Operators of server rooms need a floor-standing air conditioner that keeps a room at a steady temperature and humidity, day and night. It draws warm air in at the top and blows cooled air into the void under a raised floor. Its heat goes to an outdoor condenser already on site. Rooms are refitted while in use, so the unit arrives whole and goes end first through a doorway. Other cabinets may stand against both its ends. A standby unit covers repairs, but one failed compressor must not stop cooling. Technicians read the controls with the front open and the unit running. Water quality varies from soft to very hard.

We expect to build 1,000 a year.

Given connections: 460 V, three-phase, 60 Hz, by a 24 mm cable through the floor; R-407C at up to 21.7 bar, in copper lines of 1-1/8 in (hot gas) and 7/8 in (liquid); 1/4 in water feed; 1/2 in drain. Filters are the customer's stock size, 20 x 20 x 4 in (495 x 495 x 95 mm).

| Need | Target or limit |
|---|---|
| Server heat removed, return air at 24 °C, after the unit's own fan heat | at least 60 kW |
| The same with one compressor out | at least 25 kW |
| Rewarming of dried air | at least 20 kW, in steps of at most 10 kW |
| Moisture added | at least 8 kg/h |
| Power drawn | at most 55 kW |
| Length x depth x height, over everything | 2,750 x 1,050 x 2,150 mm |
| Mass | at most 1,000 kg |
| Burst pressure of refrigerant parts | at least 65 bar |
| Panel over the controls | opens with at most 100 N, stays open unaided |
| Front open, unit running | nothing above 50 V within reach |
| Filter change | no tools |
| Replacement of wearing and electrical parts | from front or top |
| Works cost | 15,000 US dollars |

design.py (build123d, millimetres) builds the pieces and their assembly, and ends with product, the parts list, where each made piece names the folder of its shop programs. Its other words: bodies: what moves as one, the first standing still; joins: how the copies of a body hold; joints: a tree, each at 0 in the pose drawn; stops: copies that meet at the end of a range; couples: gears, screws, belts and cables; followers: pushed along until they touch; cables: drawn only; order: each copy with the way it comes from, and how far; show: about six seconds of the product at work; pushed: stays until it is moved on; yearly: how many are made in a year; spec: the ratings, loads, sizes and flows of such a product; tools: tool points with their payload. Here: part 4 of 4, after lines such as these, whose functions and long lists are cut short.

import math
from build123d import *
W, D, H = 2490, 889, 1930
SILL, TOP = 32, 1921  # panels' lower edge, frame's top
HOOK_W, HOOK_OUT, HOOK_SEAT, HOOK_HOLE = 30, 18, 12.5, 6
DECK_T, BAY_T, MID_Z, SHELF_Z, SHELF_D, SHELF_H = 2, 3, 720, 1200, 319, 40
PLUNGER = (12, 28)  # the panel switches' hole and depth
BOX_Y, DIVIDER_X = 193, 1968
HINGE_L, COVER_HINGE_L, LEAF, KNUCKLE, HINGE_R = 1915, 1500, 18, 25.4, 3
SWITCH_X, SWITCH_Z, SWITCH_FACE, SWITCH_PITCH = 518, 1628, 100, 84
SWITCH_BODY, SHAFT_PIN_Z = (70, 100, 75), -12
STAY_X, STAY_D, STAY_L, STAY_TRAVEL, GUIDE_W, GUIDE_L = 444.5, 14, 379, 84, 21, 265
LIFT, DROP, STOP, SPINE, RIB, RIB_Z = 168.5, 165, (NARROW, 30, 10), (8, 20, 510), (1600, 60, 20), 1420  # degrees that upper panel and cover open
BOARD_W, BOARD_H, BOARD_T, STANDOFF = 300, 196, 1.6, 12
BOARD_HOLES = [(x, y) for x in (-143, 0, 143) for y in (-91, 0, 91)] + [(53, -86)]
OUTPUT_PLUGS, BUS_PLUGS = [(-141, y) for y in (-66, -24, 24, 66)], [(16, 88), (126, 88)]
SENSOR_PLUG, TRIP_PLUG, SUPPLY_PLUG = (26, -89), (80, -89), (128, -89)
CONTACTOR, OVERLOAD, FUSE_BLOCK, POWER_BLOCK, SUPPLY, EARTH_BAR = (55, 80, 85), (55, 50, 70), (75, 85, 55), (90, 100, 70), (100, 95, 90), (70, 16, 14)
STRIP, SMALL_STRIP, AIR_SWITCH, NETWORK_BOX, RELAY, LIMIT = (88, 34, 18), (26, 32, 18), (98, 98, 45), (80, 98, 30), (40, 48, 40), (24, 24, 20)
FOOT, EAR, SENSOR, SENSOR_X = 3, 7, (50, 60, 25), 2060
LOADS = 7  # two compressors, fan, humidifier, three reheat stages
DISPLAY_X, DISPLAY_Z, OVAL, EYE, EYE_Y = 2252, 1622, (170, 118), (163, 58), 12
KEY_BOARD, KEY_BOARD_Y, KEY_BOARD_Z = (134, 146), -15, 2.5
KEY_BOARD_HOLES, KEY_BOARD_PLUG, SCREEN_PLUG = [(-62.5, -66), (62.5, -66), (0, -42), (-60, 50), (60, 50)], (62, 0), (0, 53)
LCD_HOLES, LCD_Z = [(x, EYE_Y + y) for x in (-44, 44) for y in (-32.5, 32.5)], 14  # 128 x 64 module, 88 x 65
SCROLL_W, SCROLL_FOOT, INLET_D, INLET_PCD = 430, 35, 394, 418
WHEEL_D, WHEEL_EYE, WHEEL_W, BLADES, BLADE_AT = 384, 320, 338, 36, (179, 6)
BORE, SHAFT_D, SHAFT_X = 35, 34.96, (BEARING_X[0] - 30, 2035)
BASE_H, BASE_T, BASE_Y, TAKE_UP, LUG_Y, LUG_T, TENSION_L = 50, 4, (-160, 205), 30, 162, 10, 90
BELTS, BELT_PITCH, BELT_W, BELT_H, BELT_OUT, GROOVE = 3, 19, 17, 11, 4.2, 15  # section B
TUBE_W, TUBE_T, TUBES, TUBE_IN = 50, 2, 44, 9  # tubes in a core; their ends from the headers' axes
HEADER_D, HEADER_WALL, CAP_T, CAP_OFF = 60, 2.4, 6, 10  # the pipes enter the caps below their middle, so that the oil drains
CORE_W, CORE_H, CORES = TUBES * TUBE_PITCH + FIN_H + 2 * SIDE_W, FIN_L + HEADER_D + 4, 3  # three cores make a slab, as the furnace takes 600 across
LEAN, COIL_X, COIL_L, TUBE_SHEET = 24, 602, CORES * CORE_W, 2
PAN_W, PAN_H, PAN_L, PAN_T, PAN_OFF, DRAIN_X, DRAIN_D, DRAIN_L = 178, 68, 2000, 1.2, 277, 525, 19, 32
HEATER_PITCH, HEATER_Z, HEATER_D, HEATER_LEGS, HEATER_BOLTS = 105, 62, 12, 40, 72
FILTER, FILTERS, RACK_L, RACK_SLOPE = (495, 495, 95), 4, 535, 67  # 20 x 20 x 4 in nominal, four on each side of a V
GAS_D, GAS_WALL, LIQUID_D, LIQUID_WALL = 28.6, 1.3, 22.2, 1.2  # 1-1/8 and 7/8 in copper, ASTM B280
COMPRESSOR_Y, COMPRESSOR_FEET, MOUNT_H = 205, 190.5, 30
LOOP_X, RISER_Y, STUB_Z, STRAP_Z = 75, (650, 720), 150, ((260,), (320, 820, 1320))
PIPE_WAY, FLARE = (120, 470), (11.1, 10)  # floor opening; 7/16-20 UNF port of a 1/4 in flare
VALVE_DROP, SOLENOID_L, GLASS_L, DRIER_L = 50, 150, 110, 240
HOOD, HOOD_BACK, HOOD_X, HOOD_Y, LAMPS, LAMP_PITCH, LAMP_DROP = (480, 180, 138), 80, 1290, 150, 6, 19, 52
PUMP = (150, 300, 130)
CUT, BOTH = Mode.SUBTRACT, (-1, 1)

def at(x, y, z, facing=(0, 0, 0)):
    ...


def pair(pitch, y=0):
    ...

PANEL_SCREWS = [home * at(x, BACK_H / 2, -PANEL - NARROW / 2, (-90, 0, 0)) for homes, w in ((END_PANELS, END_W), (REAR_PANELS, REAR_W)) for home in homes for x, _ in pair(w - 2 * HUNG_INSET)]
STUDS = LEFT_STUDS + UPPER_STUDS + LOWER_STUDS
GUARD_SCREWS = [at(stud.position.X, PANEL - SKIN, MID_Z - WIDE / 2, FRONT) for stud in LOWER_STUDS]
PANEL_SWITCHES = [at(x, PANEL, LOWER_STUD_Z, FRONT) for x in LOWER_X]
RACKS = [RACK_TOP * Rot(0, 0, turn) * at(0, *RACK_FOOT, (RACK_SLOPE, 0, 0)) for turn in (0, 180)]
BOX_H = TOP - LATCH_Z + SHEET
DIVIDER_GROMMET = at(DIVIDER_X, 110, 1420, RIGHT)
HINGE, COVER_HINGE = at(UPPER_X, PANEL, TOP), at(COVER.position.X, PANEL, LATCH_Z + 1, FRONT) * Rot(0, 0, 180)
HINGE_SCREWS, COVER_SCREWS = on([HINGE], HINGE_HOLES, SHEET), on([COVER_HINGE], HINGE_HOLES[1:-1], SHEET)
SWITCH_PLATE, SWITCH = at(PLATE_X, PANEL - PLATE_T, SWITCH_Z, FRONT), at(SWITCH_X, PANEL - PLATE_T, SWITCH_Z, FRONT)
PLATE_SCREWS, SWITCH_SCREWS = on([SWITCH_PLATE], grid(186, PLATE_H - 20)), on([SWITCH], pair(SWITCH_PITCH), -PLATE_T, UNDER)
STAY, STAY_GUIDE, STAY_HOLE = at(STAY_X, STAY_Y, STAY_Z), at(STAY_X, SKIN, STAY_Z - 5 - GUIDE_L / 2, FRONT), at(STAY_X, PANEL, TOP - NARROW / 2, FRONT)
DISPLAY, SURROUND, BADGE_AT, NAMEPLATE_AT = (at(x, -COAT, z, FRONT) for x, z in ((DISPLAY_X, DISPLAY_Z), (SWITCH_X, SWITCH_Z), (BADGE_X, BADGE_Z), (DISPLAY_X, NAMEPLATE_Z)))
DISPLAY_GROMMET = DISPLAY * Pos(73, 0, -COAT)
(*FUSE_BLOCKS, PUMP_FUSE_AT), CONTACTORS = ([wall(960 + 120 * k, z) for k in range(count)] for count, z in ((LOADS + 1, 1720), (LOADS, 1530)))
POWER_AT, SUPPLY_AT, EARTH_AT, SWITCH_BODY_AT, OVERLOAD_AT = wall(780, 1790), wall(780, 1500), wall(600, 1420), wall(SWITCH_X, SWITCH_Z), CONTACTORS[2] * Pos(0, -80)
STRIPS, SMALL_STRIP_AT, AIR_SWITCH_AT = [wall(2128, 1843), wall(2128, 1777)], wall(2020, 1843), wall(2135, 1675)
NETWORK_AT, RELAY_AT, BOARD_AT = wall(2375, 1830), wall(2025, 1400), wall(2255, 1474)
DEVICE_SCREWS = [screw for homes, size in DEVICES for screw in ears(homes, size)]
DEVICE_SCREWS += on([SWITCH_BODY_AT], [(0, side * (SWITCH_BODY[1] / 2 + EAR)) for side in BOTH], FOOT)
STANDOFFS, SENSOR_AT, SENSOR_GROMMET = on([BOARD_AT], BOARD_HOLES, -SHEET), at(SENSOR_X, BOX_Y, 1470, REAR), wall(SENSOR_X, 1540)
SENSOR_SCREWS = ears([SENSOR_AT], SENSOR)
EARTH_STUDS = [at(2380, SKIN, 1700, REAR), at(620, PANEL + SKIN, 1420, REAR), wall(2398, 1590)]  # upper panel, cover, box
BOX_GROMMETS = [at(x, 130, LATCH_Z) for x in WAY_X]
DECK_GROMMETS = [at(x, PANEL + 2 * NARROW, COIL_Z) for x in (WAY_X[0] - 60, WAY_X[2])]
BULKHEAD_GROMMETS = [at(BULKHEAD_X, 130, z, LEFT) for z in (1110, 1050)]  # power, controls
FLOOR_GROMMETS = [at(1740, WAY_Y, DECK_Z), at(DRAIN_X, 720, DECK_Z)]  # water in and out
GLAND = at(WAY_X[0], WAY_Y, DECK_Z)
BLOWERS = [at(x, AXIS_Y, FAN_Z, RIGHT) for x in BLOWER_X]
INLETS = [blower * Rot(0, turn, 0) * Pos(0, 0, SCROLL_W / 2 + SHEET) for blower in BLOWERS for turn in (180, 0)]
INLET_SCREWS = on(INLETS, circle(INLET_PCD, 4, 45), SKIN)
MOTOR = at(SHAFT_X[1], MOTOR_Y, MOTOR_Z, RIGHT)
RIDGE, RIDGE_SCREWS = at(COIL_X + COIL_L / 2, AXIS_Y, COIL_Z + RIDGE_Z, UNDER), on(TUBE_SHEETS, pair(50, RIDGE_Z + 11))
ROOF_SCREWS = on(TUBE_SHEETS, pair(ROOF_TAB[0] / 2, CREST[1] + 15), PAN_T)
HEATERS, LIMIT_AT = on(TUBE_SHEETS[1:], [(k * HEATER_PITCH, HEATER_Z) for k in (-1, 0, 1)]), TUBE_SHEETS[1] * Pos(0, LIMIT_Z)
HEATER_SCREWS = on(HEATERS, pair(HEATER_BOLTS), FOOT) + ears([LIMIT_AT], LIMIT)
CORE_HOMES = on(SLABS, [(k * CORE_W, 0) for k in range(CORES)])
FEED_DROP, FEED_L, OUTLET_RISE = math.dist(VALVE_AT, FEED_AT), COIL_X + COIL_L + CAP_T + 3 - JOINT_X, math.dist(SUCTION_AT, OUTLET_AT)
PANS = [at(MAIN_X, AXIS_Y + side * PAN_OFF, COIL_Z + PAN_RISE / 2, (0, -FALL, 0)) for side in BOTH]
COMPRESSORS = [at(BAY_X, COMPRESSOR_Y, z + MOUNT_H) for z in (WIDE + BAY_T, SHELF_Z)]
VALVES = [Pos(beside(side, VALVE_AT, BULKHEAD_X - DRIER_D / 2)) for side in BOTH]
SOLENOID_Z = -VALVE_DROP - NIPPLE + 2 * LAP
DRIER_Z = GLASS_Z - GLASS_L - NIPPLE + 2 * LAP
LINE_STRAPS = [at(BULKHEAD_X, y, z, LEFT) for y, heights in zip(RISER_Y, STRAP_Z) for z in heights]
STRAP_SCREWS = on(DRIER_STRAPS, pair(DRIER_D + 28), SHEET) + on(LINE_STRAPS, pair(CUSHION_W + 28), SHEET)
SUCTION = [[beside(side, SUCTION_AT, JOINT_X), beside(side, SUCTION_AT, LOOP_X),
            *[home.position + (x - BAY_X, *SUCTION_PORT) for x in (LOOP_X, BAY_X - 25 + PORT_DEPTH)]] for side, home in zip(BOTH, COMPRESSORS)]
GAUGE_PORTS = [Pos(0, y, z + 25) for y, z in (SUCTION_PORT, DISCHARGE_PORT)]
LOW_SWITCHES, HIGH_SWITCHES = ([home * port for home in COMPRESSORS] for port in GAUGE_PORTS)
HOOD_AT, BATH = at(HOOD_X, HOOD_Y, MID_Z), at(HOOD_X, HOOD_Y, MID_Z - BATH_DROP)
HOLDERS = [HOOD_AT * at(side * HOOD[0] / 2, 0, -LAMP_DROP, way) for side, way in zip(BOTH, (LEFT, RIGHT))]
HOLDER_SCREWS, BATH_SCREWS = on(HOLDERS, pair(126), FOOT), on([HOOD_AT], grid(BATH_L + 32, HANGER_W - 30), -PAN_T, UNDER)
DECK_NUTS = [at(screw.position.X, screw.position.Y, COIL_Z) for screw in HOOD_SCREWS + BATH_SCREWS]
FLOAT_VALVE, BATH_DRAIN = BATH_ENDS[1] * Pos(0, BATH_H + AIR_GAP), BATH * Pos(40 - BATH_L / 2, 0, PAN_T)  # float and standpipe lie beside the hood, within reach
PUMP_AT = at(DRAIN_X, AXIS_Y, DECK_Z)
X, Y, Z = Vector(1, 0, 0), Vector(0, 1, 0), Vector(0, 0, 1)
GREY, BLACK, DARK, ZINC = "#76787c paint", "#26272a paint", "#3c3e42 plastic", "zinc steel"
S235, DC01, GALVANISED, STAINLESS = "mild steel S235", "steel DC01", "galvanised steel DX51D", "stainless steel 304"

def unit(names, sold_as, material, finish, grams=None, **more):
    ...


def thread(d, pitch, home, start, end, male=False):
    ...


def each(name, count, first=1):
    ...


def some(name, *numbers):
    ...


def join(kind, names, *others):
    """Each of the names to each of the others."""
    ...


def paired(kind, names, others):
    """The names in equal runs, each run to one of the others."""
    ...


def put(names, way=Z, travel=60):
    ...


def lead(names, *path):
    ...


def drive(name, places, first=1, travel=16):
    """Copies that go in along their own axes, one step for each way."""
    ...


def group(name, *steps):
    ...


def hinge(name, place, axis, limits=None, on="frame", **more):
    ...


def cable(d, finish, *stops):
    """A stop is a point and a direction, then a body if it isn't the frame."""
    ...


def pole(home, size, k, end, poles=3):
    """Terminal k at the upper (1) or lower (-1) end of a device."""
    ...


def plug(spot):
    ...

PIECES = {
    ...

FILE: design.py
    **unit("Narrow grommet", "rubber grommet 40 x 22.2 x 1", "rubber EPDM", "black rubber"),
    **unit("Disconnect body", "disconnect switch 3-pole 600 V 100 A, shrouded terminals", "PA6-GF30 V0", "grey plastic", 900),
    **unit("Disconnect shaft", "disconnect switch 3-pole 600 V 100 A, shrouded terminals", "steel", ZINC, 80),
    **unit("Disconnect base", "door-interlock rotary handle with detents for disconnect switch", "PA6-GF30 V0", "#2c2d30 plastic", 180,
           threads=[thread(5, 0.8, Pos(x, y), 0, 10) for x, y in pair(SWITCH_PITCH)]),
    **unit("Disconnect handle", "door-interlock rotary handle with detents for disconnect switch", "PA6-GF30 V0", "#2c2d30 plastic", 140),
    **unit("Fuse block", "fuse holder 3-pole 600 V 30 A with class J fuses, finger-safe", "PA6-GF30 V0", "grey plastic", 450),
    **unit("Contactor", "contactor 3-pole 600 V 30 A, coil 24 V 5 W", "PA6-GF30 V0", "black plastic", 500),
    **unit("Power block", "distribution block 3-pole 600 V 115 A, finger-safe", "PA6-GF30 V0", "black plastic", 500),
    **unit("Power supply", "regulated power supply 460 V to 24 V DC 120 W with fuses", "steel", "grey paint", 900),

    **unit("Overload relay", "thermal overload relay 3-pole 600 V 12 to 18 A, set to 14 A, manual reset", "PA6-GF30 V0", "grey plastic", 200),
    **unit("Earth bar", "earth terminal bar 6-way", "brass", "brass"),
    **unit("Terminal strip", "terminal strip 8-way 24 V", "PA6 V0", "light grey plastic", 60),
    **unit("Small terminal strip", "terminal strip 2-way 24 V", "PA6 V0", "light grey plastic", 20),
    **unit("Air switch", "differential air pressure switch 24 V", "steel", ZINC, 350),
    **unit("Network box", "network interface 24 V 3 W", "steel", "dark grey paint", 300),
    **unit("Alarm relay", "relay 3-pole, coil 24 V 1 W", "PC V0", "black plastic", 90),
    **unit("Key", "parallel key DIN 6885 A 10 x 8 x 50", "steel C45", "steel"),
    **unit("Pillow block", "pillow block bearing UCP207", "cast iron", "#2a5a9a paint", 1150),
    **unit("Bearing ring", "pillow block bearing UCP207", "bearing steel 100Cr6", "steel", 400, threads=[thread(8, 1.25, at(0, 0, 21, (-90, 0, 0)), BORE / 2, 23)]),
    **unit("Motor", "induction motor NEMA 215T 460 V 3-phase 7500 W 1750 rpm", "cast iron", "#4a5a6a paint", 58000),
    **unit("Motor shaft", "induction motor NEMA 215T 460 V 3-phase 7500 W 1750 rpm", "steel C45", "steel", 1400),
    **unit("Belt", "V-belt B46, 1210 pitch length", "rubber CR", "black rubber"),
    **unit("Compressor", "two-step hermetic scroll compressor R-407C 460 V 3-phase 11000 W with 24 V unloader, relief valve and internal line-break protector", "steel", "black paint", 62000,
           threads=[thread(FLARE[0], 1.27, port, 0, FLARE[1], True) for port in GAUGE_PORTS]),
    **unit("High pressure switch", "high-pressure cut-out 24 V, opens at 21 bar, manual reset, 1/4 in flare", "brass", "#c0281e plastic", 60, threads=[thread(FLARE[0], 1.27, Location(), 0, FLARE[1] + 2)]),
    **unit("Low pressure switch", "low-pressure switch 24 V, opens at 2.5 bar, closes at 4.5 bar, 1/4 in flare", "brass", "#2a5a9a plastic", 60, threads=[thread(FLARE[0], 1.27, Location(), 0, FLARE[1] + 2)]),
    **unit("Compressor mount", "rubber-metal mount 40 x 30, studs M8", "steel", "black rubber", 90,
           threads=[thread(8, 1.25, Location(), 0, -23, True), thread(8, 1.25, Pos(0, 0, MOUNT_H), 0, 23, True)]),
    **unit("Expansion valve", "thermostatic expansion valve R-407C 11 ton with external equaliser, 7/8 in sockets", "brass", "brass", 700),
    **unit("Solenoid valve", "liquid line solenoid valve 7/8 in, coil 24 V 10 W", "brass", "brass", 800),
    **unit("Sight glass", "moisture indicator 7/8 in", "brass", "brass", 300),
    **unit("Drier", "filter drier 30 cu in, 7/8 in copper sockets", "steel", "#2a5a9a paint", 1500),
    **unit("Drier strap", "saddle clip 76", GALVANISED, ZINC), **unit("Line strap", "stand-off saddle clip 40 x 65", GALVANISED, ZINC),
    **unit("Line cushion", "slit cushion for stand-off saddle clip, 1-1/8 in tube", "rubber EPDM", "black rubber"),
    **unit("Lower line insulation, Upper line insulation", "slit closed-cell pipe insulation 1-1/8 x 3/8 in", "foam", "#1e1e20 foam"),
    **unit("Suction tape, Tail tape, Valve tape", "self-adhesive foam insulation tape 2 x 1/8 in, three layers", "foam", "#1e1e20 foam"),
    **unit("Flat tube", "multiport extruded refrigerant tube 50 x 2, 16 ports, zinc sprayed, cut to length", "aluminium 3003-H14", "aluminium"),
    **unit("Feed connector", "crimped refrigerant connector, aluminium to copper, 7/8 in, 50 bar, with shrink sleeve", "aluminium 6061-T6", "black plastic"),
    **unit("Outlet connector", "crimped refrigerant connector, aluminium to copper, 1-1/8 in, 50 bar, with shrink sleeve", "aluminium 6061-T6", "black plastic"),
    **unit("Reheat element", "tubular heater 460 V 8700 W with shrouded terminals and a thermal fuse in its lead", STAINLESS, "stainless steel", 2200),
    **unit("Reheat cut-out", "stem thermal cut-out 24 V 90 C, manual reset", "steel", ZINC, 90),
    **unit("Quartz lamp", "infrared quartz lamp 265 V 1600 W", "glass", "clear", 60),
    **unit("Lamp holder", "ceramic lamp holder 6-way 600 V with thermal cut-out", "ceramic", "white", 150),
    **unit("Float valve", "float valve 1/4 in with 24 V 5 W solenoid, shank M12", "brass", "brass", 180, threads=[thread(12, 1.75, Location(), 0, 30, True)]),
    **unit("Standpipe seal", "rubber plug seal 14 x 17", "rubber EPDM", "black rubber"),
    **unit("Condensate pump", "condensate pump with tank and two floats 460 V 250 W", "PP", "dark grey plastic", 5500),
    **unit("Pan hose, Flush hose", "drain hose EPDM 18 x 3.5", "rubber EPDM", "black rubber", flexible=True),
    **unit("Hose clip", "hose clip 25", STAINLESS, "stainless steel"),
}

STUD_NAMES, TURNS = each("Long stud", 4) + each("Short stud", 6), [f"stud {k}" for k in range(1, 11)]
DOORS = {0: ["Left panel-1", "Left lining-1", "Badge frame-1", "Badge insert-1"], 4: ["Lower panel-1", "Lower lining-1"],
         6: ["Middle panel-1", "Middle lining-1"], 8: ["Lower panel-2", "Lower lining-2"]}  # lift-off panels, by their first stud
BODIES = {
    "frame": ["Long rail-1"],  # it also takes the lift-off panels, which come off their hooks as the order puts them on, and the motor, whose take-up slide is bolted fast
    "lift": ["Upper panel-1", "Panel rib-1", "Panel spine-1", "Earth stud-1", "Earth nut-1", "Top hinge moving leaf-1", "Stay guide-1", "Switch surround-1", "Nameplate-1", "Display bezel-1", *each("Display cap", 2), "Display face-1", "Keypad-1",
             "Display board-1", "Screen-1", "Display grommet-1", *each("Trim screw", 12), *each("Cap screw", 4), *each("Display board screw", len(KEY_BOARD_HOLES)), *each("Screen screw", 4)],
    "stay": ["Stay bar-1", "Stay grip-1", "Stay pin-1"],
    **{name: [stud, clip] for name, stud, clip in zip(TURNS, STUD_NAMES, each("Stud clip", 10))},
    "cover": ["Power cover-1", "Cover rib-1", "Cover hinge moving leaf-1", *each("Cover magnet", 2), "Earth stud-2", "Earth nut-2", "Switch plate-1", "Disconnect base-1",
              *each("Plate screw", 4), *each("Plate nut", 4), *each("Switch screw", 2)],
    "disconnect": ["Disconnect handle-1"],
    "switch": ["Disconnect shaft-1"],
    "motor": ["Motor shaft-1", "Motor sheave-1", "Set screw-4"],
    "fans": ["Fan shaft-1", "Fan sheave-1", *each("Key", 3), *each("Set screw", 3), *each("Bearing ring", 2), *each("Grub screw", 2), *each("Wheel hub", 2), *each("Hub bolt", 8),
             *each("Wheel disc", 2), *each("Wheel ring", 4), *each("Blade", 2 * BLADES)],
}

CORE_PARTS = [[each(name, count, 1 + k * count) for name, count in (("Flat tube", TUBES), ("Fin", TUBES + 1), ("Side plate", 2), ("Header", 2))] for k in range(len(CORE_HOMES))]
SLAB_CAPS = [[f"Feed cap-{k}", f"Outlet cap-{k}", f"Feed cap-{k + 2}", f"Header cap-{k}"] for k in (1, 2)]  # of each slab: left lower and upper, right lower and upper
INSULATION = ["Lower line insulation-1", "Upper line insulation-1", *each("Suction tape", 2), *each("Tail tape", 2), *each("Valve tape", 2)]
CUSHIONS, STRAP_NUTS, DIVIDER_NAMES = each("Line cushion", len(LINE_STRAPS)), each("Strap nut", len(STRAP_SCREWS)), ["Divider-1", "Left divider-1"]
SUCTION_NAMES, HOT_GAS_NAMES = ["Lower suction line-1", "Upper suction line-1"], ["Lower hot gas line-1", "Upper hot gas line-1"]
JOINS = [
    # Frames: MIG welds; sheets on them are stitch or plug welded
    *paired("weld", each("Post sleeve", 8), each("Joining post", 4)),
    *join("weld", some("Long rail", 1, 3) + ["Hinge rail-1", "Latch rail-1"], "Corner post-3", "Joining post-3"),
    *join("weld", some("Long rail", 2, 4) + ["Rear top rail-1"], "Corner post-4", "Joining post-4"),
    *join("weld", some("End rail", 3, 5, 8), "Joining post-3", "Joining post-4"),
    *join("weld", some("End rail", 4, 6) + ["Top end rail-2"], "Corner post-3", "Corner post-4"),
    *join("weld", each("Cross rail", 3) + ["Base deck-1"], "Long rail-1", "Long rail-2"),
    *join("weld", each("Cross rail", 2, 4) + ["Coil deck-1"], "Long rail-3", "Long rail-4"),
    *join("weld", each("Bearing stand", 2) + ["Motor base-1"], "Base deck-1"), ["Tension lug-1", "Motor base-1", "weld"],
    *join("weld", ["Electric box-1"], "End rail-8", "Top end rail-2"), *join("weld", DIVIDER_NAMES, "Electric box-1"),
    *paired("weld", each("Hinge stop", 2), ["Joining post-3", "Corner post-3"]),
    *join("weld", ["Bay rail-1", "Bay latch rail-1"], "Corner post-1", "Joining post-1"),
    *join("weld", ["Bay rail-2", "Bay top rail-1"], "Corner post-2", "Joining post-2"),
    *join("weld", ["End rail-1", "Top end rail-1"], "Corner post-1", "Corner post-2"),
    *join("weld", some("End rail", 2, 7), "Joining post-1", "Joining post-2"),
    *join("weld", ["Bay deck-1"], "Bay rail-1", "Bay rail-2"), *join("weld", ["Bay lid-1"], "Top end rail-1", "End rail-7"),
    *paired("weld", each("Shelf hanger", 2), ["Top end rail-1", "End rail-7"]), *join("weld", ["Shelf-1"], "Corner post-1", "Joining post-1", *each("Shelf hanger", 2)),
    *paired("weld", each("Hook", 18), ["Bay rail-1"] * 2 + ["Long rail-1"] * 6 + ["End rail-1"] * 2 + ["End rail-4"] * 2 + ["Long rail-2", "Bay rail-2"] + ["Long rail-2"] * 4),
    *paired("weld", each("Rack end", 2), ["End rail-8", "Top end rail-2"]), *join("weld", each("Filter rack", 2), *each("Rack end", 2)),
    *paired("weld", each("Filter rack", 2), ["Rear top rail-1", "Electric box-1"]), *paired("rests", each("Filter", 2 * FILTERS), each("Filter rack", 2)),
    # Panels: spot welds, contact adhesive and foam tape
    *join("weld", ["Panel rib-1", "Panel spine-1", "Top hinge moving leaf-1", "Stay guide-1"], "Upper panel-1"), *join("weld", ["Panel rib-1", "Stay guide-1"], "Panel spine-1"),
    *join("weld", ["Cover hinge moving leaf-1", "Cover rib-1"], "Power cover-1"), *join("glue", each("Cover magnet", 2), "Power cover-1"),
    *join("press", each("Plate nut", 4), "Power cover-1"), *join("press", STRAP_NUTS, "Bulkhead-1"), *join("press", each("Deck nut", len(DECK_NUTS)), "Coil deck-1"),
    *paired("weld", each("Earth stud", 3), ["Upper panel-1", "Power cover-1", "Electric box-1"]),
    *join("glue", each("Front gasket", 2), "Middle panel-1"), *join("glue", each("Rear gasket", 2), "Rear panel-2"), ["Lip gasket-1", "Latch rail-1", "glue"],
    *[[names[1], names[0], "glue"] for names in DOORS.values()], *paired("glue", each("Back lining", 5), each("End panel", 2) + each("Rear panel", 3)),
    ["Badge frame-1", "Left panel-1", "glue"], ["Badge insert-1", "Badge frame-1", "glue"], ["Nameplate-1", "Upper panel-1", "glue"],
    *join("press", ["Stay grip-1", "Stay pin-1"], "Stay bar-1"), ["Sensor grommet-1", "Electric box-1", "snap"],
    *join("press", each("Standoff", len(BOARD_HOLES)), "Electric box-1"), *paired("snap", each("Stud clip", 10), STUD_NAMES),
    ["Display grommet-1", "Upper panel-1", "snap"], *join("snap", each("Cable grommet", 4), "Electric box-1"), *join("snap", each("Cable grommet", 2, 5), "Coil deck-1"),
    *join("snap", each("Floor grommet", 2), "Base deck-1"), *join("snap", each("Wide grommet", 4) + each("Narrow grommet", 2), "Bulkhead-1"), ["Cable grommet-7", "Divider-1", "snap"],
    *join("snap", each("Panel switch", 3), "Latch rail-1"),
    *paired("weld", each("Scroll side", 4), each("Scroll", 2)), *paired("weld", each("Blade", 2 * BLADES), each("Wheel disc", 2)),
    *[[f"Wheel ring-{k + 1}", f"Blade-{k // 2 * BLADES + j + 1}", "weld"] for k in range(4) for j in range(BLADES)],
    *paired("glue", each("Hub bolt", 8), each("Wheel hub", 2)), *paired("glue", each("Set screw", 4), [*each("Wheel hub", 2), "Fan sheave-1", "Motor sheave-1"]),
    # Coil: the cores are brazed in the furnace; their headers are TIG welded end to end, and so are caps and pipes
    *[seam for tubes, fins, plates, headers in CORE_PARTS for seam in join("braze", tubes, *headers)],
    *[[part, fin, "braze"] for tubes, fins, plates, _ in CORE_PARTS for row in ([plates[0], *tubes], [*tubes, plates[1]]) for part, fin in zip(row, fins)],
    *[[a, b, "weld"] for k, caps in enumerate(SLAB_CAPS) for j in (0, 1) for line in [[caps[j], *[parts[3][j] for parts in CORE_PARTS[k * CORES:][:CORES]], caps[j + 2]]] for a, b in zip(line, line[1:])],
    *paired("weld", each("Feed cap", 4) + each("Feed plug", 2), each("Feed pipe", 2) * 3), *paired("weld", each("Outlet cap", 2), each("Outlet pipe", 2)),
    *paired("crimp", each("Feed pipe", 2) + each("Valve tail", 2), each("Feed connector", 2) * 2), *paired("crimp", each("Outlet pipe", 2) + SUCTION_NAMES, each("Outlet connector", 2) * 2),
    *paired("solder", SUCTION_NAMES, each("Compressor", 2)), *paired("solder", HOT_GAS_NAMES, each("Compressor", 2)),
    *[[a, b, "solder"] for k in (1, 2) for line in [[f"Valve tail-{k}", f"Expansion valve-{k}", f"Nipple-{3 * k - 2}", f"Solenoid valve-{k}", f"Nipple-{3 * k - 1}",
                                                     f"Sight glass-{k}", f"Nipple-{3 * k}", f"Drier-{k}", f"Liquid stub-{k}"]] for a, b in zip(line, line[1:])],
    *[[cushion, HOT_GAS_NAMES[k >= len(STRAP_Z[0])], "press"] for k, cushion in enumerate(CUSHIONS)],
    *paired("glue", INSULATION, SUCTION_NAMES * 2 + each("Valve tail", 2) + each("Expansion valve", 2)),
    # Pans and hood: TIG welds
    *paired("weld", each("Pan end", 4), each("Drain pan", 2)), *paired("weld", each("Drain stub", 2) + each("Pan foot", 2), each("Drain pan", 2) * 2),
    *join("weld", ["Water pan end-1", "Valve pan end-1", "Drain stub-3"], "Water pan-1"), ["Reflector-1", "Lamp hood-1", "weld"],
    *join("press", ["Standpipe-1", "Drain stub-3"], "Standpipe seal-1"),  # the rubber plug is pushed into the drain by hand, and pulls out again
    *paired("press", each("Pan hose", 2) + ["Flush hose-1"], each("Drain stub", 3)), *paired("clamp", each("Hose clip", 3), each("Pan hose", 2) + ["Flush hose-1"]),
]


UNLOCKED = {name: 90 for name in TURNS[2:4]}
RAISED = {**UNLOCKED, "lift": 90}

JOINTS = [
    hinge("lift", HINGE.position + Z * HINGE_R, -X, [0, LIFT], after=UNLOCKED, holds_by=["Stay bar-1", "Hinge rail-1"]),
    {"name": "stay", "type": "slide", "on": "lift", "moves": "stay", "at": STAY.position, "axis": Z, "range": [0, STAY_TRAVEL], "after": RAISED, "holds_by": "hand"},  # pushed in by hand; the panel's weight then binds it in the rail
    *[hinge(name, STUDS[k].position, -Y, [0, 90], "lift" if name in UNLOCKED else "frame", holds_by=[STUD_NAMES[k], f"Stud spring-{k + 1}"]) for k, name in enumerate(TURNS)],
    hinge("cover", COVER_HINGE.position - Y * HINGE_R, X, [0, DROP], after=RAISED, holds_by="hand"),  # the magnets keep it shut; it is lowered by hand until it hangs on the lower panel
    hinge("disconnect", SWITCH.position, Y, [0, 90], "cover", holds_by=["Disconnect handle-1", "Disconnect base-1"]),
    hinge("switch", SWITCH.position, Y, [0, 90]),  # the switch's own spring snaps it to off or on
    hinge("motor", MOTOR.position, -X), hinge("fans", BLOWERS[0].position, -X),
]
STOPS = [{"joint": "lift", "at": LIFT, "between": ["Upper panel-1", "Hinge stop-1"]}, {"joint": "stay", "at": 0, "between": ["Stay pin-1", "Stay guide-1"]},
         {"joint": "stay", "at": STAY_TRAVEL, "between": ["Stay bar-1", "Stay guide-1"]}, {"joint": "cover", "at": 0, "between": ["Power cover-1", "Divider-1"]},
         {"joint": "cover", "at": DROP, "between": ["Disconnect handle-1", "Lower panel-1"]},
         *[{"joint": name, "at": end, "between": [STUD_NAMES[k], DOORS.get(k - k % 2, ["Upper panel-1"])[0]]} for k, name in enumerate(TURNS) for end in (0, 90)]]


def wheel_steps(k):
    return [put(f"Wheel disc-{k + 1}"), put(each("Blade", BLADES, k * BLADES + 1), X, WHEEL_W / 2 + 5), put(f"Wheel ring-{2 * k + 1}", -X, 10), put(f"Wheel ring-{2 * k + 2}", X, 10),
            put(f"Wheel hub-{k + 1}", X, WHEEL_W / 2 + 5), put(each("Hub bolt", 4, 4 * k + 1), -X, 14), put(f"Set screw-{k + 1}", Z, 20)]


def blower_steps(k):
    return [group(f"scroll {k + 1}", put(f"Scroll-{k + 1}"), put(f"Scroll side-{2 * k + 1}", -X, 10), put(f"Scroll side-{2 * k + 2}", X, 10)), put(f"@scroll {k + 1}"),
            group(f"wheel {k + 1}", *wheel_steps(k)), put(f"@wheel {k + 1}", X, SCROLL_W),
            *drive("Inlet ring", INLETS[2 * k:][:2], 2 * k + 1, 40), *drive("Inlet screw", INLET_SCREWS[8 * k:][:8], 8 * k + 1)]


def core_steps(k):
    (tubes, fins, plates, headers), out, up = CORE_PARTS[k], CORE_HOMES[k].y_axis.direction, CORE_HOMES[k].z_axis.direction
    return group(f"core {k}", put(fins), put(tubes + plates, out, TUBE_W + 5), put(headers[0], -up, HEADER_D / 2), put(headers[1], up, HEADER_D / 2))


def slab_steps(k):
    cores = range(k * CORES, (k + 1) * CORES)
    return group(f"slab {k}", *[core_steps(j) for j in cores], *[put(f"@core {j}", X, 5) for j in cores], put(SLAB_CAPS[k][:2], -X, 5), put(SLAB_CAPS[k][2:], X, 5))


def stud_steps(first):
    return [put(STUD_NAMES[first:first + 2], -Y, 40), put(each("Stud clip", 2, first + 1), -Z, 10)]


def door_steps(first, panel, lining, *badge):
    """A door is stood on its hooks, leaning outward, and swung shut."""
    return [group(f"door {first}", put(panel), put(lining, Y, 30), *[put(name, -Y, 10) for name in badge], *stud_steps(first),
                  *([put("Front gasket-1", -X, 10), put("Front gasket-2", X, 10)] if panel == "Middle panel-1" else [])),
            {**lead(f"@door {first}", Z * 20, -Y * 100), "turn": {"at": (0, HOOK_SEAT, SILL), "axis": X, "angle": 4}}]


def liquid_steps(k):
    stack = [f"Nipple-{3 * k - 2}", f"Solenoid valve-{k}", f"Nipple-{3 * k - 1}", f"Sight glass-{k}", f"Nipple-{3 * k}", f"Drier-{k}", f"Liquid stub-{k}"]
    return [group(f"liquid line {k}", put(f"Expansion valve-{k}"), put(f"Valve tail-{k}", X, 20), *[put(name, -Z, 20) for name in stack]), put(f"@liquid line {k}", -X, 160)]


PAN_UP = PANS[0].z_axis.direction
ORDER = [
    # Main frame
    put(each("Long rail", 2) + some("End rail", 3, 4)), put(each("Cross rail", 3)), put("Base deck-1"), put(some("Corner post", 3, 4) + some("Joining post", 3, 4)),
    put(each("Bearing stand", 2) + ["Motor base-1"]), put("Tension lug-1"), put(some("Long rail", 3, 4) + some("End rail", 5, 6)), put(each("Cross rail", 2, 4)),
    group("coil deck", put("Coil deck-1"), put(each("Deck nut", len(DECK_NUTS)), Z, 5)), put("@coil deck", Z, TOP - MID_Z),
    put("Latch rail-1", -Y), put(["Rear top rail-1", "End rail-8", "Top end rail-2"]),
    group("box", put("Electric box-1"), put(DIVIDER_NAMES + ["Earth stud-3"], -Y, 190)), put("@box", Z, BOX_H + 5), put("Hinge rail-1", -Y),
    put(each("Post sleeve", 4, 5), -X, 30),
    *[put(names, Z, RACK_L) for names in (each("Rack end", 2), "Filter rack-1", "Filter rack-2")],

    put(each("Hinge stop", 2), Z, 10), put(each("Hook", 6, 3), -Y, 20), put(each("Hook", 2, 11), X, 20), put(some("Hook", 13, 15, 16, 17, 18), Y, 20),
    group("bay frame", put(each("Bay rail", 2) + each("End rail", 2)), put("Bay deck-1"), put(each("Corner post", 2) + each("Joining post", 2)),
          put(["Bay top rail-1", "Top end rail-1", "End rail-7", "Bay latch rail-1"]), put(each("Shelf hanger", 2), -Z), put("Shelf-1"), put("Bay lid-1"), put(each("Post sleeve", 4), X, 30),
          put(each("Hook", 2), -Y, 20), put(each("Hook", 2, 9), -X, 20), put("Hook-14", Y, 20)),
    # Blowers and drive
    group("blower 1", *blower_steps(0)), group("blower 2", *blower_steps(1)),
    group("fan set", put("Fan shaft-1"), put(each("Key", 2), Z, 10), put("@blower 1", -X, 600), put("@blower 2", X, 700),
          put(["Pillow block-1", "Bearing ring-1"], -X, 60), put(["Pillow block-2", "Bearing ring-2"], X, 160), put("Key-3", Z, 10), put("Fan sheave-1", X, 90), put(["Set screw-3", *each("Grub screw", 2)], Z, 20)),
    put("@fan set", -Y, 850), put(each("Scroll screw", 8)[::2], Z, 16), put(each("Scroll screw", 8)[1::2], Z, 16),
    *[put(each(name, 4)[k::2], Z, travel) for name, travel in (("Bearing washer", 5), ("Bearing bolt", 52)) for k in (0, 1)],
    lead(each("Bearing nut", 2), -Z * 26, -X * 300), lead(each("Bearing nut", 2, 3), -Z * 140, X * 600),
    put("Lock nut-1", Y, 10), put("Tension screw-1", Y, TENSION_L + 2),
    group("motor set", put(["Motor-1", "Motor shaft-1"]), put("Motor sheave-1", -X, 90), put("Set screw-4", Z, 20)), put("@motor set", -Y, 400),
    put(each("Motor bolt", 2), Z, 42), put(each("Motor bolt", 2, 3), Z, 42),
    *[lead(each(name, 4)[k::2], -Z * 20, X * side * 50, -Y * 400) for name in ("Motor washer", "Motor nut") for k, side in enumerate(BOTH)],
    {"put": each("Belt", BELTS), "in_place": "wound"},  # endless belts, laid over the sheaves with the motor slid in and then tensioned
    # Coil
    *[group(f"pan {k}", put(f"Drain pan-{k}"), put(each("Pan end", 2, 2 * k - 1), PAN_UP, PAN_H), put([f"Drain stub-{k}", f"Pan foot-{k}"], -Z, 10)) for k in (1, 2)],
    group("coil", slab_steps(0), slab_steps(1), put(["@slab 0", "@slab 1"]), put("Tube sheet-1", -X, 25), put("Tube sheet-2", X, 25),
          put(each("Feed pipe", 2), -X, FEED_L), put(each("Feed plug", 2), X, 5), put(each("Outlet pipe", 2), -X, 15), put(each("Feed connector", 2) + each("Outlet connector", 2), -X, 25),
          put("Ridge cap-1", Z, 50), *drive("Ridge screw", RIDGE_SCREWS), put(each("Reheat element", 3) + ["Reheat cut-out-1"], X, COIL_L + 60), *drive("Heater screw", HEATER_SCREWS),
          put("@pan 1", -Z, PAN_H), put("@pan 2", -Z, PAN_H)),
    lead("@coil", Z * DRAIN_L, Y * 800), lead(each("Coil screw", 2), Z * 20, -X * 220), lead(each("Coil screw", 2, 3), Z * 20, X * 160),
    put(each("Pan screw", 2), PAN_UP, 16), put(each("Long pan screw", 2), PAN_UP, 35),
    put("Left drip roof-1", -X, 250), put("Right drip roof-1", X, 140), *drive("Roof screw", ROOF_SCREWS),
    # Compressor bay
    group("bulkhead", put("Bulkhead-1"), put(STRAP_NUTS, X, 5)), put("@bulkhead", -X, 10), put("@bay frame", -X, 10), put(each("Frame bolt", 4), -X, 66), put(each("Frame nut", 4), X, 16),
    put(each("Wide grommet", 4) + each("Narrow grommet", 2), -X, 6), *liquid_steps(1), *liquid_steps(2), put(each("Drier strap", 2), -X, 80), put(each("Strap screw", 4), -X, 16),
    put(each("Compressor mount", 8), Z, 25), put(each("Mount nut", 4), -Z, 22), lead(each("Mount nut", 4, 5), -Z * 50, -X * 350), lead(each("Compressor", 2), Z * 25, -Y * 400),
    put(some("Compressor nut", 1, 2, 5, 6), Z, 18), put(some("Compressor nut", 3, 4, 7, 8), Z, 18),
    *[lead(name, Y * 22, -X * 100, Y * 520) for name in HOT_GAS_NAMES], put(SUCTION_NAMES, -X, 560), put(each("High pressure switch", 2) + each("Low pressure switch", 2), Z, 12),
    {"put": CUSHIONS + INSULATION[:2], "in_place": "opened"}, {"put": INSULATION[2:], "in_place": "wound"},  # after the leak test; cushions and sleeves are slit
    put(each("Line strap", len(LINE_STRAPS)), -X, 70), put(each("Strap screw", 2 * len(LINE_STRAPS), 5), -X, 16),
    # Humidifier and drains
    group("water pan", put("Water pan-1"), put("Water pan end-1", -X, 10), put("Valve pan end-1", X, 10), put("Drain stub-3", -Z, 10), put("Float valve-1", -X, 35), put("Valve nut-1", X, 32)),
    group("hood", put("Lamp hood-1"), put("Reflector-1", -Z, HOOD[2]), put(each("Quartz lamp", LAMPS), X, HOOD[0] + 30), *drive("Lamp holder", HOLDERS), *drive("Holder screw", HOLDER_SCREWS)),
    lead("@hood", -Z * 55, -Y * 260), lead(each("Hood screw", 4), -Z * 150, -Y * 300),
    lead("@water pan", -Z * 12, -Y * 35, -Z * 42, -Y * 240), lead(each("Water pan screw", 4), -Z * 60, -Y * 300),
    group("standpipe", put("Standpipe-1"), put("Standpipe seal-1", -Z, 20)), lead("@standpipe", Z * 80, -Y * 250),
    put(each("Floor grommet", 2) + each("Cable grommet", 6), Z, 12), put("Cable grommet-7", X, 12),
    lead("Condensate pump-1", Z * 10, -Y * 650), put("Pump screw-1", Z, 16), put("Pump screw-2", Z, 16), put("Gland-1", Z, 12), put("Gland nut-1", -Z, 12),
    *[lead(clip, -Z * 100, Y * side * 300) for clip, side in zip(each("Hose clip", 2), BOTH)], put("Hose clip-3", -Z, 30),
    {"put": each("Pan hose", 2) + ["Flush hose-1"], "in_place": "threaded"},  # the hoses are bent by hand and pushed over the stubs
    # Electrics
    put(each("Standoff", len(BOARD_HOLES)), Y, 14), put("Control board-1", -Y, 180), put(each("Board screw", len(BOARD_HOLES)), -Y, 10),
    put([*each("Fuse block", LOADS), *each("Contactor", LOADS), *each("Terminal strip", 2), "Power block-1", "Power supply-1", "Overload relay-1", "Earth bar-1", "Small terminal strip-1", "Air switch-1",
         "Network box-1", "Alarm relay-1", "Pump fuse block-1", "Earth nut-3", "Sensor grommet-1"], -Y, BOX_Y),
    put(["Disconnect body-1", "Disconnect shaft-1"], -Y, BOX_Y), lead("Return air sensor-1", Y * 40, X * 500),
    *drive("Device screw", DEVICE_SCREWS), *drive("Sensor screw", SENSOR_SCREWS),
    group("switch", put("Switch plate-1"), put(["Disconnect base-1", "Disconnect handle-1"], -Y, 25), *drive("Switch screw", SWITCH_SCREWS)),
    group("power cover", put("Power cover-1"), put(["Cover hinge moving leaf-1", "Cover hinge fixed leaf-1"], -Y, 20), put(["Cover rib-1", "Earth stud-2", *each("Plate nut", 4)], Y, 30),
          put(["Earth nut-2", *each("Cover magnet", 2)], Y, 30), put("@switch", -Y, 25), *drive("Plate screw", PLATE_SCREWS)),
    put(each("Stud spring", 10), Y, 10), put(each("Rivet", 20), -Y, 8), put("Lip gasket-1", -Y, 10), put(each("Panel switch", 3), -Y, PLUNGER[1] + 2), put("@power cover", -Y, 60), *drive("Hinge screw", COVER_SCREWS, len(HINGE_SCREWS) + 1),
    # Panels
    lead(each("Lower guard", 2) + ["Middle guard-1"], Z * 14, -Y * 100), *drive("Guard screw", GUARD_SCREWS),
    *[step for first, names in DOORS.items() for step in door_steps(first, *names)],
    group("screen", put("Display face-1"), put(["Keypad-1", "Screen-1"], Y, 25), put(each("Screen screw", 4), Y, 8), put("Display board-1", Y, 10), put(each("Display board screw", len(KEY_BOARD_HOLES)), Y, 10)),
    group("bezel", put("Display bezel-1"), put(each("Display cap", 2), -Y, 10), put(each("Cap screw", 4), Y, 10)),
    group("stay", put("Stay bar-1"), put("Stay guide-1", Z, GUIDE_L + 10), put("Stay pin-1", X, 20)),
    group("upper panel", put("Upper panel-1"), put(["Panel rib-1", "Earth stud-1"], Y, 30), put("Panel spine-1", Y, 30), put("@stay", Y, 30), put(["Top hinge moving leaf-1", "Top hinge fixed leaf-1"], Z, 10),
          put(["Stay grip-1", "Earth nut-1"], Y, 32), put(["Switch surround-1", "Nameplate-1", "Display grommet-1"], -Y, 10),
          put("@screen", -Y, 10), put("@bezel", -Y, 40), put(each("Trim screw", 12), Y, 10), *stud_steps(2)),
    put("@upper panel", -Y, 110), *drive("Hinge screw", HINGE_SCREWS),
    *[step for k, (name, way) in enumerate(zip(each("End panel", 2) + each("Rear panel", 3), (-X, X, Y, Y, Y)), 1)
      for step in (group(f"back {k}", put(name), put(f"Back lining-{k}", -way, 30)), lead(f"@back {k}", Z * 15, way * 60))],
    put(each("Rear gasket", 2), Y, 30), *drive("Panel screw", PANEL_SCREWS), *[put(each("Filter", FILTERS, 1 + k * FILTERS), rack.y_axis.direction, RACK_L + 50) for k, rack in enumerate(RACKS)],
]

POWER_WAY, GAS_WAY, LOAD_WAY, CONTROL_WAY = (way.position for way in BOX_GROMMETS)
FEED_WAY, FAN_WAY, BAY_WAY, SIGNAL_WAY, DIVIDER_WAY = (way.position for way in (*DECK_GROMMETS, *BULKHEAD_GROMMETS, DIVIDER_GROMMET))
TO_BAY, TO_FANS = [(GAS_WAY, -Z), (BAY_WAY + (150, -20, 30), -X), (BAY_WAY, -X)], [(LOAD_WAY, -Z), (FAN_WAY, -Z)]
TO_POWER, FROM_POWER = [(DIVIDER_WAY, -X)], [(DIVIDER_WAY + (-1090, 0, -15), X), (DIVIDER_WAY, X)]
TO_SIGNALS = [(CONTROL_WAY, -Z), (SIGNAL_WAY + (400, -40, 150), -X), (SIGNAL_WAY, -X)]
TO_PUMP = [(FAN_WAY, -Z), (FAN_WAY + (-150, -36, -260), -X), (FEED_WAY + (100, -26, -260), -X), (PUMP_AT.position + (45, -90, PUMP[2] + 180), Y)]
TO_COIL_END = [(LOAD_WAY + (200, -30, -150), X), (Vector(2435, 200, 1000), Y - Z), (Vector(2425, 320, 820), Y - Z)]
LOAD_RUNS = [
    TO_BAY + [(BAY_WAY + (-170, -55, -250), -Z), (COMPRESSORS[0].position + (0, -130, 395), -Z)],
    TO_BAY + [(BAY_WAY + (-13, 40, 100), Z), (COMPRESSORS[1].position + (110, -120, 200), Z), (COMPRESSORS[1].position + (60, -130, 330), -X)],
    [(LOAD_WAY + (-620, 0, 40), X)] + TO_FANS + [(FAN_WAY + (200, 40, -150), X), (MOTOR.position + (180, 0, 170), -Z)],
    TO_FANS + [(FAN_WAY + (-200, -10, -75), -X), (HOOD_AT.position + (300, -70, -LAMP_DROP), Y - X), ((HOLDERS[1] * Pos(0, 0, 20)).position, -X)]]
SUPPLY_END, BOARD_FOOT = pole(SWITCH_BODY_AT, SWITCH_BODY, 1, -1), CONTROL_WAY + (60, 0, 35)
EARTH_END, EARTH_EYES = EARTH_AT.position - Y * EARTH_BAR[2], [(stud * Pos(0, 0, 1.5)).position for stud in EARTH_STUDS]
CABLES = [
    # Supply: floor, disconnect, power block, fuses, contactors, loads
    cable(24, "black rubber", (GLAND.position - Z * 40, Z), (GLAND.position + Z * 60, Z), (FEED_WAY, Z), (POWER_WAY, Z), (SUPPLY_END, Z + Y)),
    *[cable(8, "black plastic", (pole(SWITCH_BODY_AT, SWITCH_BODY, k, 1), Z - Y), (pole(POWER_AT, POWER_BLOCK, k, -1), Z + Y)) for k in range(3)],
    *[cable(4, "black plastic", (pole(POWER_AT, POWER_BLOCK, k, 1), Z), *[(Vector(x, 120, 1860 + 8 * k), X) for x in (850, fuse.position.X - 70)], (pole(fuse, FUSE_BLOCK, k, 1), -Z))
      for fuse in [*FUSE_BLOCKS, PUMP_FUSE_AT] for k in range(3)],
    *[cable(4, "black plastic", (pole(fuse, FUSE_BLOCK, k, -1), -Z), (pole(contactor, CONTACTOR, k, 1), -Z)) for fuse, contactor in zip(FUSE_BLOCKS, CONTACTORS) for k in range(3)],
    *[cable(4, "black plastic", (pole(CONTACTORS[2], CONTACTOR, k, -1), -Z), (pole(OVERLOAD_AT, OVERLOAD, k, 1), -Z)) for k in range(3)],
    *[cable(14, "black rubber", (pole(*((OVERLOAD_AT, OVERLOAD) if k == 2 else (CONTACTORS[k], CONTACTOR)), 1, -1), -Z), *run) for k, run in enumerate(LOAD_RUNS)],  # three cores and earth

    *[cable(5, "white plastic", (pole(contactor, CONTACTOR, (j + k) % 3, -1), -Z), (LOAD_WAY, -Z), *TO_COIL_END, ((heater * Pos(*end, 25)).position, -X))
      for j, (contactor, heater) in enumerate(zip(CONTACTORS[len(LOAD_RUNS):], HEATERS)) for k, end in enumerate(pair(HEATER_LEGS))],  # the three stages make a delta
    cable(8, "grey plastic", (pole(PUMP_FUSE_AT, FUSE_BLOCK, 1, -1), -Z), (LOAD_WAY, -Z), *TO_PUMP, (PUMP_AT.position + (0, -30, PUMP[2] + 120), -Z)),
    cable(6, "white plastic", ((HOLDERS[1] * Pos(-40, 0, 20)).position, X), *[(HOOD_AT.position + (x, -100, -70), -X) for x in (250, -250)], ((HOLDERS[0] * Pos(0, 0, 20)).position, X)),
    *[cable(3, "black plastic", (pole(POWER_AT, POWER_BLOCK, 2 * k, -1), -Z), (pole(SUPPLY_AT, SUPPLY, k, 1, 2), -Z)) for k in range(2)],
    # Earth
    cable(6, "#3c9a3c plastic", (SUPPLY_END, -Z - Y), (EARTH_END, Y)),
    cable(4, "#3c9a3c plastic", (EARTH_END + X * 20, -Y), (EARTH_END + (90, -70, 30), -Y), (EARTH_EYES[1] + X * 7, -X, "cover")),
    cable(4, "#3c9a3c plastic", (EARTH_END - X * 20, -Y), *FROM_POWER, (BOARD_FOOT, X),
          (EARTH_EYES[2] + (20, -70, -150), Z), (EARTH_EYES[2] - Z * 7, Z + Y)),
    cable(4, "#3c9a3c plastic", (EARTH_EYES[2] + Z * 7, Z - Y), (Vector(2380, 90, TOP - 45), Z - Y), (Vector(2380, 14, TOP - 60), -Z, "lift"), (EARTH_EYES[0] + Z * 7, -Z, "lift")),
    # Controls, 24 V
    *[cable(2.5, colour, (pole(SUPPLY_AT, SUPPLY, k, -1, 2), -Z), *FROM_POWER, (BOARD_FOOT, X), (plug(SUPPLY_PLUG) + X * 5 * k, Y))
      for k, colour in enumerate(("red plastic", "white plastic"))],
    *[cable(4, "red plastic", (plug(OUTPUT_PLUGS[k // 4]) + Z * (5 * (k % 4) - 8), -X), *TO_POWER, (contactor.position + (0, -30, -CONTACTOR[1] / 2), Z)) for k, contactor in enumerate(CONTACTORS)],
    *[cable(4, "red plastic", (plug(OUTPUT_PLUGS[2]), -X), *TO_SIGNALS, (valve.position + (-50, 0, SOLENOID_Z - SOLENOID_L / 2 + 23), -Z)) for valve in VALVES],
    *[cable(4, "red plastic", (plug(OUTPUT_PLUGS[3]), -X), *TO_SIGNALS, *run, (home.position + (20, -130, 430), -X)) for home, run in zip(COMPRESSORS, (
        [(SIGNAL_WAY + (-45, -45, -60), -Z), (COMPRESSORS[0].position + (125, -125, 490), -Z)], [(COMPRESSORS[1].position + (125, -135, 430), -Y)]))],  # unloaders
    # Trips, each in series with the relays that it stops: a compressor's two pressure switches, the fan's overload relay, the pump's high float, and for all seven contactors the lower panels' switches
    *[wire for high, low in zip(HIGH_SWITCHES, LOW_SWITCHES) for wire in (
        cable(3, "white plastic", (plug(TRIP_PLUG), -Y), (BOARD_FOOT, -X), *TO_SIGNALS, (Vector(365, 250, high.position.Z + 100), Y), (high.position + (0, -6, 54), -Z)),
        cable(3, "white plastic", (high.position + (0, 6, 54), Z), (high.position + (30, 45, 20), -Z), (low.position + (0, 6, 54), -Z)),
        cable(3, "white plastic", (low.position + (6, 0, 54), Z), (Vector(365, 250, low.position.Z + 100), -Y), *[(point, -way) for point, way in TO_SIGNALS[::-1]], (BOARD_FOOT, X), (plug(TRIP_PLUG), Y)))],
    cable(4, "white plastic", (plug(TRIP_PLUG), -Y), (BOARD_FOOT, -X), *TO_POWER, (OVERLOAD_AT.position + (OVERLOAD[0] / 2, -50, 0), -X)),
    cable(4, "white plastic", (plug(TRIP_PLUG), -Y), (BOARD_FOOT, -X), (CONTROL_WAY, -Z), *TO_PUMP, (PUMP_AT.position + (45, -80, PUMP[2]), -Z)),
    cable(4, "white plastic", (plug(TRIP_PLUG), -Y), (BOARD_FOOT, -X), (CONTROL_WAY, -Z), (PANEL_SWITCHES[2].position + Y * PLUNGER[1], -Y)),
    *[cable(4, "white plastic", (PANEL_SWITCHES[k].position + (-PLUNGER[0] / 2, 20, 0), -X), (PANEL_SWITCHES[k - 1].position + (PLUNGER[0] / 2, 20, 0), -X)) for k in (2, 1)],  # two cores, there and back
    cable(4, "red plastic", (plug(OUTPUT_PLUGS[2]), -X), (CONTROL_WAY, -Z), (FAN_WAY, -Z), ((FLOAT_VALVE * Pos(0, 0, 30)).position, -X)),
    cable(4, "white plastic", (plug(SENSOR_PLUG), -Y), (BOARD_FOOT, -X), (CONTROL_WAY, -Z), *TO_COIL_END, ((LIMIT_AT * Pos(0, 0, LIMIT[2])).position, -X)),
    *[cable(4, "red plastic", (plug(spot), -X), (Vector(2045 - 12 * k, 150, 1620), Z), (end, X + Z)) for k, (spot, end) in enumerate([
        (OUTPUT_PLUGS[3], pole(STRIPS[0], STRIP, 0, -1, 8)), (OUTPUT_PLUGS[3], pole(STRIPS[1], STRIP, 0, -1, 8)), (OUTPUT_PLUGS[2], pole(SMALL_STRIP_AT, SMALL_STRIP, 0, -1, 2))])],
    cable(4, "red plastic", (plug(OUTPUT_PLUGS[0]), -X), (pole(RELAY_AT, RELAY, 1, 1), -Z)),
    cable(4, "white plastic", (plug(SENSOR_PLUG), -Y), (BOARD_AT.position + (-60, -50, 60), Z), (AIR_SWITCH_AT.position + (0, -25, -AIR_SWITCH[0] / 2), Z)),
    cable(4, "white plastic", (plug(SENSOR_PLUG), -Y), (SENSOR_GROMMET.position + (60, -60, 0), -X), (SENSOR_GROMMET.position, Y), (SENSOR_AT.position + (0, 15, SENSOR[1] / 2), -Z)),
    cable(6, "white plastic", (plug(BUS_PLUGS[0]), Z), (NETWORK_AT.position + (20, -15, -NETWORK_BOX[1] / 2), Z)),
    cable(4.5, "red plastic", (plug(BUS_PLUGS[1]), Z), (Vector(2325, 90, TOP - 45), Z - Y), (Vector(2325, 14, TOP - 60), -Z, "lift"), (DISPLAY_GROMMET.position, -Y, "lift"),
          ((DISPLAY * Pos(*KEY_BOARD_PLUG, KEY_BOARD_Z + BOARD_T + 3)).position, -X, "lift")),
    cable(2, "grey plastic", ((DISPLAY * Pos(*SCREEN_PLUG, KEY_BOARD_Z + BOARD_T + 2)).position, -Y, "lift"), ((DISPLAY * Pos(0, EYE_Y + 33, LCD_Z - BOARD_T)).position, -Y, "lift")),

    # Tubes: the air switch's to the blowers' suction, the humidifier's feed, the pump's outlet
    cable(6, "clear", (AIR_SWITCH_AT.position + (-AIR_SWITCH[0] / 2, -25, 0), -X), (CONTROL_WAY + Z * 100, -Z), (CONTROL_WAY, -Z), (FAN_WAY, -Z), (FAN_WAY - Z * 60, -Z)),
    cable(6.35, "copper", (FLOOR_GROMMETS[0].position - Z * 40, Z), (FLOOR_GROMMETS[0].position + Z * 450, Z), ((FLOAT_VALVE * Pos(0, 0, 30)).position, -X)),
    cable(12.7, "copper", (PUMP_AT.position + (45, 120, PUMP[2] + 40), Z), (FLOOR_GROMMETS[1].position + Z * 170, -Z), (FLOOR_GROMMETS[1].position - Z * 40, -Z)),
    # The expansion valves' capillaries, to their bulbs under the suction lines' insulation, and their equalisers, to the suction service valves
    *[cable(2, "copper", (valve.position + Z * 62, Z), (Vector(250, line[0].Y, line[0].Z + GAS_D / 2), -Z)) for valve, line in zip(VALVES, SUCTION)],
    *[cable(6.35, "copper", (valve.position + (-30, 0, 32), -X), (low.position + (0, 90, -25), -Y), (low.position + (0, 25, -25), -Y)) for valve, low in zip(VALVES, LOW_SWITCHES)],
]

product = {
    "name": "Downflow computer room air conditioner, 22 tons",
    "yearly": 1000,
    "pieces": PIECES, "bodies": BODIES, "joins": JOINS, "joints": JOINTS, "stops": STOPS, "cables": CABLES, "order": ORDER,
    "couples": [{"follows": "fans", "drive": "motor", "between": ["Fan sheave-1", "Motor sheave-1"], "belt": "Belt-2"}],
    "followers": [{"joint": "switch", "between": ["Disconnect shaft-1", "Disconnect handle-1"], "pushed": True}],
    "show": [{"move": {"disconnect": 90}, "seconds": 0.7}, {"light": True, "seconds": 0.3}, {"move": {"motor": 1440}, "seconds": 1.5, "steady": True}, {"move": {"disconnect": 0}, "seconds": 0.5},
             {"move": UNLOCKED, "seconds": 0.5}, {"move": {"lift": 90}, "seconds": 1.8}, {"move": {"stay": STAY_TRAVEL}, "seconds": 0.7}],
    "spec": {
        "size": [W, None, None], "grams": 870000, "volts": 460, "watts": 48000,
        "air": {"in": [0, 0, 1], "watts": 77000, "rise": 12, "inlet": 24},
        "swap": {"pull": RACKS[0].y_axis.direction, "grip": "Filter-1", "tools": False},  # the filters; the unit itself is never swapped running
        "hot": {**{name: 500 for name in each("Reheat element", 3)}, **{name: 600 for name in each("Quartz lamp", LAMPS)}},
        # The high side's pressure is taken for the whole way; behind the expansion valve it is 11.4 bar at most
        "flows": [{"of": "R-407C", "bar": 21.7, "in": valve.position + Z * (DRIER_Z - DRIER_L - 150), "out": line[-1] - X * 30, "bore": 1} for valve, line in zip(VALVES, SUCTION)],  # the bore of the tubes' ports, which lie side by side
        "loads": [{"joint": "fans", "newton_metres": 82}],
    },
}
